We need a keystone jack for the cheap end of our cabling range: the white eight-contact RJ45 socket that ends a four-pair unshielded building cable in a patch panel, wall plate or surface box. Installers buy these by the hundred and choose on price, so cost matters more than anything except passing Category 5e. Plan on 2,000,000 a year.

It goes in from behind into a standard keystone opening, 14.7 x 19.3 mm in a 1.5 mm panel, and shows the usual 14.5 x 16.0 mm face. Ports sit side by side, so keep it within 19 mm wide, 25 high and 32 front to back, with the wires punched in straight from the rear using an ordinary 110-style tool. It should clip in by hand, and one finger must free it with no more than 25 N. It has to take solid wire from 22 to 26 AWG, and still grip a 24 AWG wire after it has held a 22.

The front takes any eight-position plug to IEC 60603-7 (body 11.68 x 6.6 mm). Plugging in should take 30 N at most, a latched cord must stand a 75 N tug, and the contacts should last 750 matings. At 100 MHz we need at least 43 dB of near-end and 35.1 dB of far-end crosstalk loss. People will run power over it: 1.5 A per contact at up to 57 V, with a 1,000 V test between contacts for a minute. It lives indoors, -10 to 60 °C, and the plastics must be V-0.

# The design

**What the brief really asks**

The jack has three interfaces: panel, plug and wires. Four loads size it:

- A plug's push, up to 30 N, goes into the front of the panel. A 75 N tug goes into its back.
- The punch-down blow must reach the housing without passing through the contact springs.
- The latch must bend for a finger, yet hold the jack.
- Each spring needs about 1 N on its gold contact, with both low and high plugs.

Crosstalk is the hardest electrical target. Pair 3-6 straddles pair 4-5 in every RJ45 plug, so the jack must cancel coupling that it didn't create.

**Getting from eight close contacts to eight wires**

| Choice | Alternative | Why it loses |
|---|---|---|
| Two rows of four wire slots | One row of eight | At 2.54 mm pitch the slots span 7 x 2.54 + 0.8 = 18.6 mm, leaving 0.2 mm for each end post within 19 mm |
| Board upright, across the plug's axis | Board flat, along the axis | The wire contacts point rearward in two rows 11.5 mm apart; from a flat board each would need a bend |
| Printed board between springs and wire contacts | Springs that run on into the wire contacts | Saves a board, but the cancelling coupling is then fixed in the stamping die; on a board it is trimmed in the artwork |
| Latch moulded on the housing | Separate steel clip | One more piece to make and fit |

From the front, the order is port and springs, board, then a block of wire towers. The result is 17.0 mm wide, 21.85 high over latch and fixed catch, and 28.0 long.

**Holding on to the panel**

A fixed catch underneath, 1.5 mm deep, hooks over the lower edge. The jack then swings square and the latch snaps in front of the upper edge. Catch and lip stand 1.7 mm ahead of the shoulders, which leaves 0.2 mm for a 1.5 mm panel.

The latch is 12.2 mm wide and 1.0 thick, with its lip 8.5 mm ahead of the root. The lip stands 0.8 mm above the leaf. I estimate 8 N at the lip to free it: 8 x 8.5 / (12.2 x 1.0² / 6) = 33 MPa nominal, against a yield of about 55 for PC-ABS. Pressed behind the panel, where the lever is shorter, it takes an estimated 17 N.

**Plug port and springs**

The port is 11.9 x 6.8 mm nominal, opened by 0.1 at the mouth so that draft doesn't pinch the plug. Steps 8.5 mm behind the face stop the plug's body. Two catches, 2.4 mm deep, hold its tab.

The springs are 0.48 x 0.4 mm phosphor bronze at 1.02 mm pitch, with 0.54 mm of air between beams. Each beam slopes down and rearward at 23.5° from a loop near the front. A plug blade lifts it by about 0.9 mm, for an estimated 1.0 to 1.7 N. At friction 0.3, the eight springs resist the plug with at most 8 x 1.7 x tan(23.5° + 17°) = 12 N, which leaves 18 N for the plug's own tab.

The spring tails stand in two rows 1.75 mm apart. In a single row, 0.75 mm holes at 1.02 mm pitch would leave only 0.27 mm between them. A carrier grips the shanks, and its ribs keep the tips apart.

**Gripping the wire**

Each wire contact is a fork with a 0.32 mm slit, 5.2 mm long. Copper of 24 AWG is 0.51 mm thick and 26 AWG is 0.40, so both are squeezed. The long arms stay nearly elastic: after a 22 AWG wire I estimate that the slit is still under 0.35.

The forks are 3.2 mm wide at 2.54 mm pitch, so neighbours are staggered by 1.2 mm, leaving 0.8 mm between their faces.

They are pressed into the board, not soldered. A wave from the back would flood their holes, the nearest of which lies only 1.4 mm, centre to centre, from a spring's tail. Each has an eye 1.15 mm wide for a 1.0 mm plated hole.

**Cancelling the crosstalk**

The board has four layers. Inside it, pair 4-5 crosses over and runs under pair 3-6 to reverse both the inductive and the capacitive coupling. Capacitors alone would help the near end and harm the far end. Small buried plates trim the other pairs. None of this artwork is in the model yet, which shows only the board's outline and holes.

**Making two million**

| Piece | Material | Process | What it asks of the shape |
|---|---|---|---|
| Housing | PC-ABS V-0 | Injection moulding, three slides | 0.5° draft; plug catches formed from the rear; slides for windows, latch underside and back of the fixed catch |
| Terminal block | PC V-0 | Injection moulding along the towers, a slide at each hook | Tapered pockets, rounded hook roots |
| Spring carrier | PBT-GF30 V-0 | Injection moulding, two plates | Comb and funnels open along the draw |
| Board | FR4, 1.6 mm, four layers | Drilled, plated, etched, routed in panels | Controlled press-fit holes |
| Contact springs, 4 + 4 | Phosphor bronze, gold over nickel | Progressive die, reel plating | Inside bend radius 1.2 mm, three times the thickness |
| Wire contacts, 8 | Phosphor bronze, tinned | Progressive die | Slit no narrower than 0.8 of the thickness |

PC suits the block because its hooks bend hard once. Glass-filled PBT stands the heat of soldering beside it. Nothing comes from a catalogue; the board too is made to its own artwork. There are no screws.

**Putting it together without play**

1. Push the even springs, then the odd ones, into the carrier up to their collars.
2. Set the carrier on the board and solder the eight tails one by one on the bare back.
3. Press in the eight wire contacts from the rear.
4. Slide this unit into the housing until the board meets four corner posts.
5. Push on the terminal block until its two hooks snap into the housing's windows.

Four studs on the block stand 0.35 mm high in a 0.2 mm gap, so 0.15 is crushed and the board can't rattle. The block's flange lies on the housing's rim and takes the tool's blow; what the wire puts on its fork goes through the board into the posts.

**Verdict on each target**

| Target | Verdict |
|---|---|
| 19 x 25 x 32 mm | Met: 17.0 x 21.85 x 28.0 |
| Keystone opening and face | Met: the face is 14.4 x 15.9 after draft; the nose is 14.6 wide at the panel, in 14.7; the latch's leaf stays bent by about 0.3 under the 19.3 height |
| Clips in by hand | To be tested; estimated 12 to 31 N, depending on friction |
| One finger, 25 N | To be tested; estimated 8 to 17 N |
| Straight rear punching, 110 tool, 22 to 26 AWG | Layout met: slots 0.8 mm wide open to the rear, for 22 AWG copper of 0.64; joints to be tested |
| 24 AWG after 22 AWG | To be tested; estimated slit under 0.35 against 0.51 copper |
| IEC 60603-7 plug | Met in fit: 11.85 x 6.75 mm at the stops for an 11.68 x 6.6 plug |
| Insertion, 30 N | To be tested; springs take up to about 12 N |
| 75 N tug | To be tested; 75 / (2 x 1.08 x 1.0) = 35 MPa of bearing pressure on two catches, but 69 if one takes it all, above PC-ABS's 55; unless sharing is shown, the catches need a larger bearing face or a stronger grade |
| 750 matings | To be tested |
| 43 and 35.1 dB | To be tested; estimated 44 and 36 |
| 1.5 A, 57 V | To be tested; 1.5 / (0.48 x 0.4) = 7.8 A/mm² in a spring |
| 1,000 V | To be tested |
| -10 to 60 °C | To be tested |
| V-0 plastics | Not shown: the grades must be listed V-0 at the thinnest walls, 1.0 mm and less in the housing |
| Low cost at 2,000,000 a year | Not costed; board, gold and soldering must be priced first |

**What stays open**

- The crosstalk margin is about 1 dB, so the first boards must be measured and their plates trimmed.
- The highest plug brings the spring's loop to about its yield and may set the tip by up to 0.1 mm. The force left for the lowest plug must be worked out; if it is short, the strip needs a higher yield strength, as more preload would only add to the set.
- A six-position telephone plug will probably overbend springs 1 and 8. Either they get a stop, or you tell us that such plugs are kept out.
- The block's hooks see about 1.5 x 1.05 x 0.38 / 3.46² = 5 % strain as they snap in, close to PC's yield. They are meant to be fitted once, but should still be thinned: 0.8 mm arms would see 3.8 %.
- Forcing the latch down to the roof from behind the panel can overstrain the skin of its root fillet. It needs a stop under the leaf or a larger fillet.

design.py (build123d, millimetres) builds the pieces and their assembly, and ends with product, the parts list, where each made piece names the folder of its shop programs. Its other words: bodies: what moves as one, the first standing still; joins: how the copies of a body hold; flexible: thin and springy; order: each copy with the way it comes from, and how far; show: about six seconds of the product at work; stands: false if it is held, hung or bolted down; mounted: what a wall, door or bench holds; part_of: the larger machine; limbs: a latch, tab or flap that bends as part of its piece; yearly: how many are made in a year; spec: the ratings, loads, sizes and flows of such a product; tools: tool points with their payload.

FILE: design.py
"""Category 5e unshielded keystone jack, 180-degree punch-down type. y runs back from the face, z up from the nose's axis."""
from math import cos, radians, sin, tan

from build123d import *


DRAFT = 0.5
SLOPE = tan(radians(DRAFT))
EDGE_R, BREAK_R = 0.3, 0.2
PLAY = 0.1

# Housing
NOSE_W, NOSE_H, NOSE_L = 14.5, 16.0, 9.7  # keystone face
BODY_W, BODY_H, SHOULDER_R = 17.0, 18.2, 0.5
STEP_Y, PARTING_Y, SEAM_Y = 13.3, 17.7, 20.5
WALL, BAY_W, BAY_H = 1.0, 15.0, 16.0
PANEL_Y = 8.0  # a keystone panel, 1.5 thick, lies between here and the shoulders
CATCH_W, CATCH_L, CATCH_H, CATCH_LAND = 10.0, 2.8, 1.5, 0.6  # fixed keystone catch underneath
AXIS_Z = NOSE_H / 2 + CATCH_H
NOTCH_Z, NOTCH_H, NOTCH_L, NOTCH_DEEP, NOTCH_R = 3.3, 2.6, 1.6, 0.7, 0.6
WINDOW_Y, WINDOW_L, WINDOW_H = 15.4, 1.7, 7.0
LABEL_W, LABEL_H, LABEL_Z, LABEL_DEEP = 12.0, 3.6, 5.4, 0.2
BADGE, BADGE_AT, BADGE_DEEP = 2.0, (5.7, -6.3), 0.1

# Panel latch, for a keystone opening of 14.7 x 19.3: as the jack swings in about its fixed catch, the tip passes 0.2 under the upper edge
LATCH_W, LATCH_T, LATCH_Z, LATCH_RISE = 12.2, 1.0, 10.45, 0.1
ROOT_Y, ROOT_R = 16.5, 0.6
TIP_Y, TIP_Z, TIP_T, TIP_R = 5.2, 10.0, 0.55, 1.3
LIP_Z, LIP_LAND, LIP_R = 12.35, 0.7, 1.3
DENT_X, DENT_W, DENT_Y, DENT_Z = 3.2, 4.3, 7.1, 11.35
LATCH_PRESS = 9.5  # degrees, until the tip meets the roof; with the fixed catch on its sill, the lip leaves the opening at 6.5

# RJ45 port, IEC 60603-7
PORT_W, PORT_H, PORT_FLOOR = 11.9, 6.8, -4.0
TAB_W, TAB_FLOOR, KEY_W, KEY_Z, KEY_L = 6.3, -6.95, 4.06, -5.95, 2.4
STOP_Y, STOP_H, PORT_L = 8.5, 1.2, 11.6
SILL, SILL_L = 0.25, 1.8  # the bevel of the tab slot's floor is shortened so that its edge fills
MOUTH = 0.05  # each side, taken up by the draft
BAY_Y = PORT_L + WALL
POCKET_W, POCKET_Y, RAIL_GAP = 11.6, 1.4, 8.8  # room of the springs and their carrier
RAIL_Z, ROOF_Z = PORT_FLOOR + PORT_H + WALL, NOSE_H / 2 - WALL
CORING, CORING_AT = 2.0, (5.2, -6.0)
SEAT_W, SEAT_H = 1.2, 2.4  # corner posts under the board

# Terminal block
FLANGE_T = 1.2
BAR_L, BAR_Z, BAR_END_Z, LEDGE_L = 3.0, 3.5, 4.8, 0.8
CORE_D, CORE_Z = 1.0, 6.2
STUD_L, STUD_D, STUD_TIP, CRUSH = 0.2, 0.5, 0.2, 0.15  # pointed studs that are crushed against the board
TOWER_W, TOWER_T, TOWER_L, TOWER_Z, TOWER_R = 16.0, 4.0, 6.3, 5.75, 0.4
WIRE_PITCH, SLOT_W, GAP_W, GAP_DEEP = 2.54, 0.8, 1.4, 3.5  # 110-style slots, wider than 22 AWG copper
FLARE_W, FLARE_L, FLARE_R = 1.9, 1.0, 1.5
PIP, PIP_R, PIP_L, PIP_Y, PIP_Z = 0.1, 0.3, 0.8, 2.45, 4.2  # pips on the cable's side, which close over a seated wire
ARM_T, ARM_TIP, ARM_R, BARB, BARB_LAND, BARB_ANGLE = 1.05, 0.95, 0.4, 0.35, 0.3, 10  # hooks

# Insulation displacement contact
IDC_W, IDC_TOP, IDC_L, IDC_T, IDC_STAGGER = 3.2, 2.0, 7.7, 0.4, 0.6
SLIT_W, SLIT_Y, VEE_W, VEE_L = 0.32, 1.7, 1.3, 0.8  # 24 AWG opens each arm by 0.08, with 17 N; after 22 AWG the slit is still under 0.35
PIN_W, PIN_TIP, PIN_LEAD = 0.9, 0.4, 0.5
EYE_W, EYE_LAND, EYE_LEG, EYE_R = 1.15, 0.4, 0.34, 0.1  # press-fit eye as stamped, for a plated hole of 1.0 +0.09 -0.06, IEC 60352-5
SHEATH_MOUTH, SHEATH_PLAY = 0.9, 0.15

# Board, with buried tracks and capacitors against crosstalk
BOARD_W, BOARD_H, BOARD_T, BOARD_R = 14.7, 15.6, 1.6, 0.5
WAIST_W, WAIST_H = 11.4, 7.4
SPRING_HOLE, IDC_HOLE = 0.75, 1.0
BOARD_BACK = SEAM_Y - BAR_L - LEDGE_L - STUD_L
BOARD_Y = BOARD_BACK - BOARD_T

# Spring carrier
CARRIER_W, CARRIER_FOOT, CARRIER_TOP, STANDOFF = POCKET_W - 2 * PLAY, -1.9, 4.75, 0.4
RUNNER_L, NECK_Z, ANVIL, GRIP, FUNNEL = 7.5, 5.5, 3.0, 0.04, 0.15
RIB_T, RIB_L, RIB_TOP, RIB_LEAD, RIB_LAND = 0.4, 1.7, 1.4, 0.25, 0.1  # pointed ribs, higher than a plug lifts the springs' tips
RIB_RAKE = 18  # degrees: the ribs' points lean back, as the tips do on their way up
SHELF_L, SHELF_FLAT, SHELF_LAND = 2.6, 1.3, 0.5  # a ramp so shallow that the tips slide up it; it begins behind the plug's nose

# Contact springs, IEC 60603-7
PITCH, SPRING_W, STRIP_T, BEND_R = 1.02, 0.48, 0.4, 1.2
LOOP_Y, LOOP_Z, SPRING_ANGLE, BEAM_L, KNEE_Y = 2.6, 3.6, 23.5, 10.7, 12.3
ODD, EVEN = (3.75, 3.25), (2.0, 3.5)  # heights of tail and loop: so far apart, the tails of pairs 3-6 and 4-5 don't couple
TAIL_OUT, TAIL_TIP, SHANK_W, COLLAR_W, COLLAR_L = 0.7, 0.2, 0.7, 1.1, 0.5
ODD_PRELOAD, EVEN_PRELOAD, SPRING_LIFT = 1.5, 2, 9  # degrees: against the carrier's shelf, and by the highest plug
MID_R = BEND_R + STRIP_T / 2
TAIL_END, COLLAR_Y = BOARD_BACK + TAIL_OUT, BOARD_Y - STANDOFF - WALL
BEAM = Location((0, LOOP_Y, LOOP_Z), (-SPRING_ANGLE, 0, 0))  # a spring's own frame: y runs down its beam
SHELF_Z = (BEAM * Pos(0, BEAM_L, -STRIP_T / 2)).position.Z

# Where each of the eight circuits meets the board, as (x, z)
SPRING_AT = {n: ((n - 4.5) * PITCH, (ODD if n % 2 else EVEN)[0]) for n in range(1, 9)}
SLOT_X = [k * WIRE_PITCH for k in (-2, -1, 1, 2)]
IDC_AT = {n: (x, side * (TOWER_Z + (IDC_STAGGER if abs(x) > WIRE_PITCH else -IDC_STAGGER)))
          for side, row in ((1, (1, 2, 7, 8)), (-1, (3, 6, 5, 4))) for n, x in zip(row, SLOT_X)}
PIP_AT = [(x, side * PIP_Z) for x in SLOT_X for side in (-1, 1)]


def across(y):
    """The plane square to the plug's axis, facing forward; its coordinates are x and z."""
    return Plane.XZ.offset(-y)


def mirrored(half):
    """An outline from its half with positive first coordinates."""
    return [*half, *((-u, v) for u, v in reversed(half))]


def drafted(start, end, width, low, high, x=0):
    """A prism along y that narrows by the draft from start to end."""
    with BuildPart() as prism:
        with BuildSketch(across(start)), Locations((x, (low + high) / 2)):
            Rectangle(width, high - low)
        extrude(amount=start - end, taper=DRAFT)
    return prism.part


def shell():
    """The housing's outside: body, shoulders and nose, all drafted from the parting plane."""
    grow = (2 * PARTING_Y - NOSE_L) * SLOPE  # the nose has the keystone sizes at half its length
    with BuildPart() as part:
        with BuildSketch(across(PARTING_Y)) as body:
            RectangleRounded(BODY_W, BODY_H, EDGE_R)
        extrude(amount=PARTING_Y - STEP_Y, taper=DRAFT)
        extrude(body.sketch, amount=PARTING_Y - SEAM_Y, taper=DRAFT)
        ends = part.edges().group_by(Axis.Y)
        fillet(ends[0] + ends[-1], BREAK_R)
        with BuildPart() as shoulders:
            add(drafted(PARTING_Y, NOSE_L, BODY_W, -(NOSE_H + grow) / 2, (NOSE_H + grow) / 2))
            fillet(shoulders.edges().group_by(Axis.Y)[0].filter_by(Axis.Z), SHOULDER_R)
            fillet([e for e in shoulders.edges() if abs(e.center().Z) > 1 and e.center().Y < PARTING_Y - PLAY], EDGE_R)
        with BuildSketch(across(PARTING_Y)):
            RectangleRounded(NOSE_W + grow, NOSE_H + grow, EDGE_R + grow / 2)
        extrude(amount=PARTING_Y, taper=DRAFT)
        fillet(part.edges().group_by(Axis.Y)[0], BREAK_R)
    return part.part


def latch():
    """The cantilever on the roof: root, leaf, and a lip with a ramp and two dents."""
    top, foot, heel, toe = LATCH_Z + LATCH_T, BODY_H / 2 - PLAY / 4, PARTING_Y + 2 * ROOT_R, ROOT_Y - 2 * ROOT_R
    with BuildPart() as part:
        with BuildSketch(Plane.YZ) as side:
            Polygon((heel, NOSE_H / 2), (heel, foot), (PARTING_Y, foot), (PARTING_Y, top), (PANEL_Y, top + LATCH_RISE), (PANEL_Y, LIP_Z),
                    (PANEL_Y - LIP_LAND, LIP_Z), (TIP_Y, TIP_Z + TIP_T), (TIP_Y, TIP_Z), (PANEL_Y, LATCH_Z + LATCH_RISE), (ROOT_Y, LATCH_Z),
                    (ROOT_Y, foot), (toe, foot), (toe, NOSE_H / 2), align=None)
            for corner, radius in (((PARTING_Y, top), ROOT_R + LATCH_T), ((ROOT_Y, LATCH_Z), ROOT_R), ((PARTING_Y, foot), ROOT_R), ((ROOT_Y, foot), ROOT_R),
                                   ((PANEL_Y - LIP_LAND, LIP_Z), LIP_R), ((PANEL_Y, LIP_Z), BREAK_R), ((PANEL_Y, LATCH_Z), LATCH_W / 2)):
                fillet(side.vertices().sort_by_distance((*corner, 0))[0], radius)
        extrude(amount=LATCH_W, both=True)
        with BuildSketch() as plan:
            Polygon(*mirrored([(LATCH_W / 2 - (heel - TIP_Y) * SLOPE, TIP_Y), (LATCH_W / 2, heel)]), align=None)
            fillet(plan.vertices().group_by(Axis.Y)[0], TIP_R)
        extrude(amount=2 * LIP_Z, mode=Mode.INTERSECT)
        sides = part.edges().filter_by(lambda e: abs(e.center().X) > LATCH_W / 2 - TIP_R and e.center().Z > BODY_H / 2)
        fillet(sides - sides.filter_by(Axis.Z).filter_by_position(Axis.Y, 0, DENT_Y), BREAK_R)
        with BuildSketch(across(DENT_Y)), Locations((-DENT_X, DENT_Z), (DENT_X, DENT_Z)):
            RectangleRounded(DENT_W, DENT_W, BREAK_R, align=(Align.CENTER, Align.MIN))
        extrude(amount=DENT_Y, mode=Mode.SUBTRACT)
    return part.part


def port():
    """The room of the RJ45 plug, with its tab slot, between the stops of its body."""
    with BuildPart() as room:
        add(drafted(0, PORT_L, PORT_W + 2 * MOUTH, PORT_FLOOR - MOUTH, PORT_FLOOR + PORT_H + MOUTH))
        with Locations((0, STOP_Y, PORT_FLOOR + STOP_H)):  # stops
            Box(NOSE_W, PORT_L, NOSE_H, align=(Align.CENTER, Align.MIN, Align.MAX), mode=Mode.SUBTRACT)
        add(drafted(0, PORT_L, TAB_W + 2 * MOUTH, KEY_Z, 0))
        with BuildSketch(Plane.YZ):
            Polygon((0, -NOSE_H / 2 + SILL), (SILL_L, TAB_FLOOR), (KEY_L, TAB_FLOOR), (KEY_L, 0), (0, 0), align=None)
        extrude(amount=KEY_W / 2, both=True)
    return room.part


def bay():
    """The housing's rooms that open to the rear."""
    with BuildPart() as room:
        add(drafted(SEAM_Y, STEP_Y + WALL, BAY_W, -BAY_H / 2, BAY_H / 2))
        add(drafted(STEP_Y + WALL, BAY_Y, BAY_W - 2 * PLAY, TAB_FLOOR - BAY_Y * SLOPE, ROOF_Z + PLAY / 2))
        with BuildSketch(across(BOARD_Y)), GridLocations(BAY_W, BAY_H, 2, 2):  # posts that seat the board
            Rectangle(2 * SEAT_W, 2 * SEAT_H)
        extrude(amount=BOARD_Y - BAY_Y, taper=-DRAFT, mode=Mode.SUBTRACT)
        add(drafted(BAY_Y, POCKET_Y, POCKET_W, RAIL_Z, ROOF_Z))  # over the rails that guide plug and carrier
        add(drafted(BAY_Y, KEY_L, RAIL_GAP, PORT_FLOOR + PORT_H + MOUTH - BAY_Y * SLOPE, ROOF_Z))
        add(drafted(BAY_Y, KEY_L, TAB_W + 2 * MOUTH, TAB_FLOOR - (BAY_Y - KEY_L) * SLOPE, KEY_Z + BAY_Y * SLOPE))  # behind the plug's catches
        for side in (-1, 1):
            add(drafted(BAY_Y, POCKET_Y, CORING, CORING_AT[1] - CORING / 2, CORING_AT[1] + CORING / 2, side * CORING_AT[0]))
        add(drafted(BAY_Y, PORT_L - WALL, RAIL_GAP + PLAY, CARRIER_FOOT - 2 * PLAY, RAIL_Z))  # for the carrier's comb
    return room.part


def make_housing():
    with BuildPart() as housing:
        add(shell())
        add(latch())
        with BuildSketch(Plane.YZ):  # fixed catch
            Polygon((PANEL_Y, -NOSE_H / 2 + PLAY), (PANEL_Y - CATCH_L, -NOSE_H / 2 + PLAY),
                    (PANEL_Y - CATCH_LAND, -AXIS_Z), (PANEL_Y, -AXIS_Z), align=None)
        extrude(amount=CATCH_W / 2, both=True)
        add(port(), mode=Mode.SUBTRACT)
        add(bay(), mode=Mode.SUBTRACT)
        with BuildSketch(Plane.YZ), Locations((WINDOW_Y + WINDOW_L / 2, 0)):  # windows for the block's hooks
            Rectangle(WINDOW_L, WINDOW_H)
        extrude(amount=BODY_W, both=True, mode=Mode.SUBTRACT)
        for side in (-1, 1):  # notches in the shoulders
            with BuildSketch(Plane.YZ.offset(side * (BODY_W / 2 - NOTCH_DEEP))), Locations((NOSE_L, -NOTCH_Z), (NOSE_L, NOTCH_Z)):
                RectangleRounded(2 * NOTCH_L, NOTCH_H, NOTCH_R)
            extrude(amount=side * WALL, mode=Mode.SUBTRACT)
        fields = ((0, LABEL_Z), LABEL_W, LABEL_H, LABEL_DEEP), (BADGE_AT, BADGE, BADGE, BADGE_DEEP)
        for at, width, height, deep in fields:  # sunk fields on the face
            with BuildSketch(across(deep)), Locations(at):
                Rectangle(width, height)
            extrude(amount=deep, mode=Mode.SUBTRACT)
    return housing.part


def sheaths():
    """The terminal block's pockets for the IDC blades: wide at the mouth, and close enough at the end to back the arms."""
    with BuildPart() as room:
        for at in IDC_AT.values():
            with BuildSketch(across(-BAR_L)), Locations(at):
                Rectangle(IDC_W + 2 * SHEATH_PLAY, SHEATH_MOUTH)
            with BuildSketch(across(BOARD_BACK + IDC_L + 2 * PLAY - SEAM_Y)), Locations(at):
                Rectangle(IDC_TOP + 2 * SHEATH_PLAY, IDC_T + 2 * PLAY)
            loft()
        for x, z in PIP_AT:  # ribs on the core, which form the pips' undersides
            add(drafted(-BAR_L, PIP_Y, SLOT_W + 1.5 * PLAY, z - PIP_L, z + PIP_L, x))
        with BuildSketch(across(-BAR_L)), GridLocations(0, 2 * CORE_Z, 1, 2):  # pins that core the middle of each row
            Circle(CORE_D / 2)
        extrude(amount=-BAR_L - PIP_Y, taper=DRAFT)
    return room.part


def tower_row():
    """Six posts round four wire slots; the pointed ones split the pairs. The flange is the slots' floor, and the anvil for the tool's cutter."""
    end = FLANGE_T + TOWER_L
    neck = end - FLARE_L
    with BuildPart() as row:
        with BuildSketch() as plan:
            Polygon(*mirrored([(TOWER_W / 2, FLANGE_T), (TOWER_W / 2 - TOWER_L * SLOPE, end)]), align=None)
            with Locations(*((x, 0) for x in SLOT_X)):
                Polygon(*mirrored([(SLOT_W / 2, FLANGE_T), (SLOT_W / 2 + TOWER_L * SLOPE, neck), (FLARE_W / 2, end)]), align=None, mode=Mode.SUBTRACT)
            Polygon(*mirrored([(GAP_W / 2, end - GAP_DEEP), (GAP_W / 2 + GAP_DEEP * SLOPE, end)]), align=None, mode=Mode.SUBTRACT)
            fillet(plan.vertices().filter_by_position(Axis.Y, neck - PLAY, neck + PLAY), FLARE_R)
            fillet(plan.vertices().group_by(Axis.Y)[-1], TOWER_R)
        extrude(amount=TOWER_T, both=True)
        add(drafted(FLANGE_T, end + 1, BODY_W, -TOWER_T / 2, TOWER_T / 2), mode=Mode.INTERSECT)
        fillet([e for e in row.edges() if abs(e.center().Z) > 1 and e.center().Y > FLANGE_T + PLAY], BREAK_R)
    return row.part


def hook():
    """A tapered arm with rounded roots; the barb's sloping back draws the block onto the housing's rim."""
    inside, lean = BAY_W / 2, tan(radians(BARB_ANGLE))
    arm, catch, point = inside - ARM_R, WINDOW_Y + WINDOW_L - SEAM_Y, WINDOW_Y + PLAY - SEAM_Y
    with BuildPart() as part:
        with BuildSketch() as side:
            Polygon((arm - ARM_T - WALL, PLAY), (arm - ARM_T - WALL, 0), (arm - ARM_T, 0), (arm - ARM_TIP, point), (inside - 2 * PLAY, point),
                    (inside + BARB, catch - BARB * lean - BARB_LAND), (inside + BARB, catch - BARB * lean), (arm, catch + ARM_R * lean),
                    (arm, 0), (inside + PLAY, 0), (inside + PLAY, PLAY), align=None)
            fillet(side.vertices().filter_by(lambda v: abs(v.Y) < PLAY / 2 and arm - ARM_T - PLAY < v.X < inside), ARM_R)
        extrude(amount=WINDOW_H / 2 - 2 * PLAY, both=True)
    return part.part


def make_terminal_block():
    """Origin: the middle of the face that lies on the housing's rim."""
    side, top = BAY_W / 2 - PLAY, BAY_H / 2 - PLAY
    with BuildPart() as block:
        with BuildSketch(across(FLANGE_T)):
            RectangleRounded(BODY_W, BODY_H, EDGE_R)
        extrude(amount=FLANGE_T)
        fillet(block.edges().filter_by(Plane.XZ), BREAK_R)
        with Locations((0, 0, -TOWER_Z), (0, 0, TOWER_Z)):
            add(tower_row())
        with BuildSketch(across(0)):  # bars that centre the block and sheathe the blades
            Polygon(*mirrored([(WAIST_W / 2, BAR_Z), (side, BAR_END_Z), (side, top)]), align=None)
            mirror(about=Plane.XZ)
        extrude(amount=BAR_L, taper=DRAFT)
        with BuildSketch(across(-BAR_L)), GridLocations(0, 2 * top - WALL - PLAY, 1, 2):  # ledges that clear the solder joints
            Rectangle(2 * side - PLAY, WALL)
        extrude(amount=LEDGE_L)
        with Locations(across(-BAR_L - LEDGE_L)), GridLocations(2 * side - SEAT_W, 2 * top - SEAT_W, 2, 2):  # studs, opposite the housing's posts
            Cone(STUD_D / 2, STUD_TIP / 2, STUD_L + CRUSH, align=(Align.CENTER, Align.CENTER, Align.MIN))
        add([hook(), hook().mirror(Plane.YZ)])
        add(sheaths(), mode=Mode.SUBTRACT)
        with Locations(*((x, PIP_Y, z) for x, z in PIP_AT)), GridLocations(SLOT_W + 2 * (PIP_R - PIP), 0, 2, 1):
            Cylinder(PIP_R, PIP_L)
    return block.part


def make_carrier():
    """Holds the eight springs in line. Origin: on the board's front face."""
    back, front = -STANDOFF, -STANDOFF - WALL
    with BuildPart() as carrier:
        for side in (-1, 1):  # runners between the housing's rails and its roof
            add(drafted(back, front - RUNNER_L, (CARRIER_W - RAIL_GAP) / 2, RAIL_Z + 2 * PLAY, ROOF_Z, side * (CARRIER_W + RAIL_GAP) / 4))
        with BuildSketch(Plane.YZ):  # room for the anvil that the IDCs are pressed in against
            Polygon((0, NECK_Z), (0, ROOF_Z), (-ANVIL, ROOF_Z), (front, NECK_Z), align=None)
        extrude(amount=CARRIER_W, both=True, mode=Mode.SUBTRACT)
        with BuildSketch(across(back)):  # wall that grips the shanks
            with Locations((0, CARRIER_FOOT)):
                Rectangle(CARRIER_W, CARRIER_TOP - CARRIER_FOOT, align=(Align.CENTER, Align.MIN))
            with Locations(*SPRING_AT.values()):
                Rectangle(SHANK_W - GRIP, STRIP_T - GRIP, mode=Mode.SUBTRACT)
        extrude(amount=WALL)
        for x, z in SPRING_AT.values():  # funnels
            with BuildSketch(Plane.YZ.offset(x)), Locations((front, z)):
                Polygon((0, STRIP_T / 2 + FUNNEL), (0, -STRIP_T / 2 - FUNNEL), (STRIP_T + 2 * FUNNEL, 0), align=None)
            extrude(amount=(SHANK_W - GRIP) / 2, both=True, mode=Mode.SUBTRACT)
        with BuildSketch(Plane.YZ), Locations((front, 0)):  # shelf that the springs' tips ride up and press on
            Polygon((0, CARRIER_FOOT), (0, SHELF_Z), (-SHELF_FLAT, SHELF_Z), (-SHELF_L, CARRIER_FOOT + SHELF_LAND), (-SHELF_L, CARRIER_FOOT), align=None)
        extrude(amount=4 * PITCH + RIB_T / 2, both=True)
        with BuildSketch(Plane.XY.offset(CARRIER_FOOT + SHELF_LAND)), Locations((0, front)), GridLocations(PITCH, 0, 9, 1):  # comb that keeps them apart
            Polygon(*mirrored([(RIB_LAND / 2, -RIB_L), (RIB_T / 2, RIB_LEAD - RIB_L), (RIB_T / 2, 0)]), align=None)
        extrude(amount=(RIB_TOP - CARRIER_FOOT - SHELF_LAND) / cos(radians(RIB_RAKE)), dir=(0, sin(radians(RIB_RAKE)), cos(radians(RIB_RAKE))))
        with BuildSketch(across(0)), Locations(*((side * (CARRIER_W - WALL) / 2, CARRIER_FOOT) for side in (-1, 1))):  # feet
            Rectangle(WALL, RAIL_Z - CARRIER_FOOT, align=(Align.CENTER, Align.MIN))
        extrude(amount=STANDOFF)
    return carrier.part


def spring_corners(tail_z, loop_h):
    """The corners of a spring's middle line in y and z: tail, leg, loop and the sloping beam that the plug lifts."""
    slope = radians(SPRING_ANGLE)
    return [(TAIL_END, tail_z), (KNEE_Y, tail_z), (LOOP_Y + loop_h * sin(slope), LOOP_Z + loop_h * cos(slope)), (LOOP_Y, LOOP_Z),
            (LOOP_Y + BEAM_L * cos(slope), LOOP_Z - BEAM_L * sin(slope))]

def tail_flank():
    """One side of a spring's tail in x and y: point, solder pin, the shank that the carrier grips, and the collar that it is pushed home by."""
    return [(TAIL_TIP / 2, TAIL_END), (SPRING_W / 2, TAIL_END - TAIL_OUT / 2), (SPRING_W / 2, BOARD_Y - PLAY), (SHANK_W / 2, BOARD_Y - STANDOFF),
            (SHANK_W / 2, COLLAR_Y), (COLLAR_W / 2, COLLAR_Y), (COLLAR_W / 2, COLLAR_Y - COLLAR_L), (SPRING_W / 2, COLLAR_Y - COLLAR_L)]


def make_spring(tail_z, loop_h):
    """A plug's blade, 6.02 over the port's floor, lifts the beam by about 0.9, with 1.0 to 1.7 N at 14 to 21 degrees."""
    side, section, flat = (Plane(BEAM.inverse() * plane.location) for plane in (Plane.YZ, across(COLLAR_Y), Plane.XY.offset(tail_z)))
    with BuildPart() as spring:
        with BuildLine(side):
            FilletPolyline((COLLAR_Y, tail_z), *spring_corners(tail_z, loop_h)[1:], radius=MID_R)
        with BuildSketch(section), Locations((0, tail_z)):
            Rectangle(SPRING_W, STRIP_T)
        sweep()
        with BuildSketch(flat):
            Polygon(*mirrored(tail_flank()[::-1]), align=None)
        extrude(amount=STRIP_T / 2, both=True)
    return spring.part


def make_odd_spring():
    return make_spring(*ODD)


def make_even_spring():
    return make_spring(*EVEN)


def eye_flank(inset=0):
    """One leg of the press-fit eye: it bows out between the board's faces, and the hole squeezes it in."""
    end, belly = PIN_W / 2 - inset, EYE_W / 2 - inset
    return [(end, -BOARD_T), (belly, -(BOARD_T + EYE_LAND) / 2), (belly, -(BOARD_T - EYE_LAND) / 2), (end, 0)]


def idc_flank():
    """One side of an IDC, from the point of its pin to the top of its arm."""
    return [(PIN_TIP / 2, -BOARD_T - PIN_LEAD), *eye_flank(), (IDC_W / 2, 0), (IDC_W / 2, SLIT_Y), (IDC_TOP / 2, IDC_L)]


def make_idc():
    """A fork whose V cuts the insulation and whose long arms squeeze the copper; its shoulders, at y = 0, stand on the board."""
    with BuildPart() as idc:
        with BuildSketch() as fork:
            Polygon(*mirrored([*idc_flank(), (VEE_W / 2, IDC_L), (SLIT_W / 2, IDC_L - VEE_L), (SLIT_W / 2, SLIT_Y)]), align=None)
            fillet(fork.vertices().filter_by(lambda v: abs(v.X) > VEE_W / 2 + PLAY and abs(v.Y - SLIT_Y) > PLAY), BREAK_R)
            with Locations((0, SLIT_Y)):
                Circle(SLIT_W / 2, mode=Mode.SUBTRACT)
            eye = Polygon(*mirrored(eye_flank(EYE_LEG)), align=None, mode=Mode.SUBTRACT)
            fillet(eye.vertices(), EYE_R)
        extrude(amount=IDC_T / 2, both=True)
    return idc.part


def board_outline():
    with BuildSketch() as outline:
        Rectangle(BOARD_W, BOARD_H)
        with GridLocations(WAIST_W + BOARD_W, 0, 2, 1):  # room for the hooks
            Rectangle(BOARD_W, WAIST_H, mode=Mode.SUBTRACT)
        fillet(outline.vertices(), BOARD_R)
    return outline.sketch


def make_board():
    with BuildPart() as board:
        with BuildSketch():
            add(board_outline())
            for places, hole in ((SPRING_AT, SPRING_HOLE), (IDC_AT, IDC_HOLE)):
                with Locations(*places.values()):
                    Circle(hole / 2, mode=Mode.SUBTRACT)
        extrude(amount=BOARD_T)
    return board.part


if __name__ == "__main__":
    odd_spring, even_spring, idc = make_odd_spring(), make_even_spring(), make_idc()
    assembly = Compound(children=[
        Location((0, 0, AXIS_Z)) * make_housing(),  # Housing-1
        Location((0, SEAM_Y, AXIS_Z)) * make_terminal_block(),  # Terminal block-1
        Location((0, BOARD_BACK, AXIS_Z), (90, 0, 0)) * make_board(),  # Board-1
        Location((0, BOARD_Y, AXIS_Z)) * make_carrier(),  # Spring carrier-1
        *[Location((SPRING_AT[n][0], 0, AXIS_Z)) * BEAM * odd_spring for n in (1, 3, 5, 7)],  # Odd contact spring
        *[Location((SPRING_AT[n][0], 0, AXIS_Z)) * BEAM * even_spring for n in (2, 4, 6, 8)],  # Even contact spring
        *[Location((x, BOARD_BACK, AXIS_Z + z)) * idc for x, z in IDC_AT.values()],  # IDC contact
    ])

SPRINGS = [f"{kind} contact spring-{k}" for k in range(1, 5) for kind in ("Odd", "Even")]
BEAMS = [f"contact {n}" for n in SPRING_AT]
IDCS = [f"IDC contact-{k}" for k in range(1, 9)]

product = {
    "name": "Category 5e UTP keystone jack, 180 degrees",
    "yearly": 2_000_000,
    "pieces": {
        "Housing": {"folder": "housing", "material": "PC-ABS V0", "finish": "white plastic"},
        "Terminal block": {"folder": "terminal_block", "material": "PC V0", "finish": "white plastic"},
        "Board": {"folder": "board", "material": "FR4", "finish": "green"},
        "Spring carrier": {"folder": "spring_carrier", "material": "PBT-GF30 V0", "finish": "white plastic"},
        # The springs are spring-temper C5210, which keeps its force after the highest plug
        "Odd contact spring": {"folder": "odd_spring", "material": "phosphor bronze", "finish": "gold", "flexible": True},
        "Even contact spring": {"folder": "even_spring", "material": "phosphor bronze", "finish": "gold", "flexible": True},
        "IDC contact": {"folder": "idc", "material": "phosphor bronze", "finish": "tin"},
    },
    "bodies": {"jack": ["Housing-1"]},
    # The board is clamped between the housing's posts and the block's studs.
    "joins": [["Terminal block-1", "Housing-1", "snap"],
              *([copy, "Spring carrier-1", "press"] for copy in SPRINGS),
              *([copy, "Board-1", "solder"] for copy in SPRINGS),
              *([copy, "Board-1", "press"] for copy in IDCS)],
    "limbs": [{"name": "latch", "of": "Housing-1", "box": [[-LATCH_W, 0, BODY_H / 2 + ROOT_R], [LATCH_W, SEAM_Y, LIP_Z + 1]],
               "at": [0, (ROOT_Y + PARTING_Y) / 2, AXIS_Z + BODY_H / 2 + ROOT_R], "axis": [1, 0, 0], "range": [0, LATCH_PRESS]},
              *({"name": name, "of": copy, "box": [[-PITCH, -1, -1], [PITCH, BEAM_L + 1, MID_R]],
                 "at": list((Pos(SPRING_AT[n][0], 0, AXIS_Z) * BEAM * Pos(0, 0, MID_R)).position), "axis": [1, 0, 0], "range": [0, SPRING_LIFT]}
                for n, name, copy in zip(SPRING_AT, BEAMS, SPRINGS))],
    # A robot iron solders the springs' tails one by one while the board's back is still bare, so that the IDCs' holes stay free of solder.
    "order": [
        {"group": "springs", "steps": [{"put": ["Spring carrier-1"]}, {"put": SPRINGS[1::2], "from": [0, -1, 0], "travel": 20},
                                       {"put": SPRINGS[::2], "from": [0, -1, 0], "travel": 20}]},
        {"group": "insert", "steps": [{"put": ["Board-1"]}, {"put": ["@springs"], "from": [0, -1, 0], "travel": 6}, {"put": IDCS, "from": [0, 1, 0], "travel": 6}]},
        {"put": ["Housing-1"]},
        {"put": ["@insert"], "from": [0, 1, 0], "travel": 22},
        {"put": ["Terminal block-1"], "from": [0, 1, 0], "travel": 14},
    ],
    "show": [{"move": {"latch": LATCH_PRESS}, "seconds": 1.5}, {"move": {"latch": 0}, "seconds": 1},
             {"move": dict.fromkeys(BEAMS, SPRING_LIFT), "seconds": 2}, {"move": dict.fromkeys(BEAMS, 0), "seconds": 1.5}],
    "stands": False,
    "mounted": ["Housing-1"],
    "part_of": "keystone patch panel or wall plate",
    "spec": {
        "mates": [["Housing-1", "keystone jack"], ["Housing-1", "RJ45 jack"]],
        # With the latch pressed, the jack first tips 13 degrees about its fixed catch and lifts off it, as any keystone does
        "swap": {"pull": [0, 1, 0], "grip": "Terminal block-1", "release": "latch", "tools": False},
        "amps": {SPRINGS[0]: 1.5, SPRINGS[1]: 1.5, IDCS[0]: 1.5},  # the same in all eight lines
        "grams": 6,
        # A latched plug's pull, which both catches share, stands on one
        "loads": [{"on": "Housing-1", "newtons": 75, "way": [0, -1, 0], "at": [(KEY_W + TAB_W) / 4, KEY_L, AXIS_Z + (KEY_Z + TAB_FLOOR) / 2]}],
    },
}
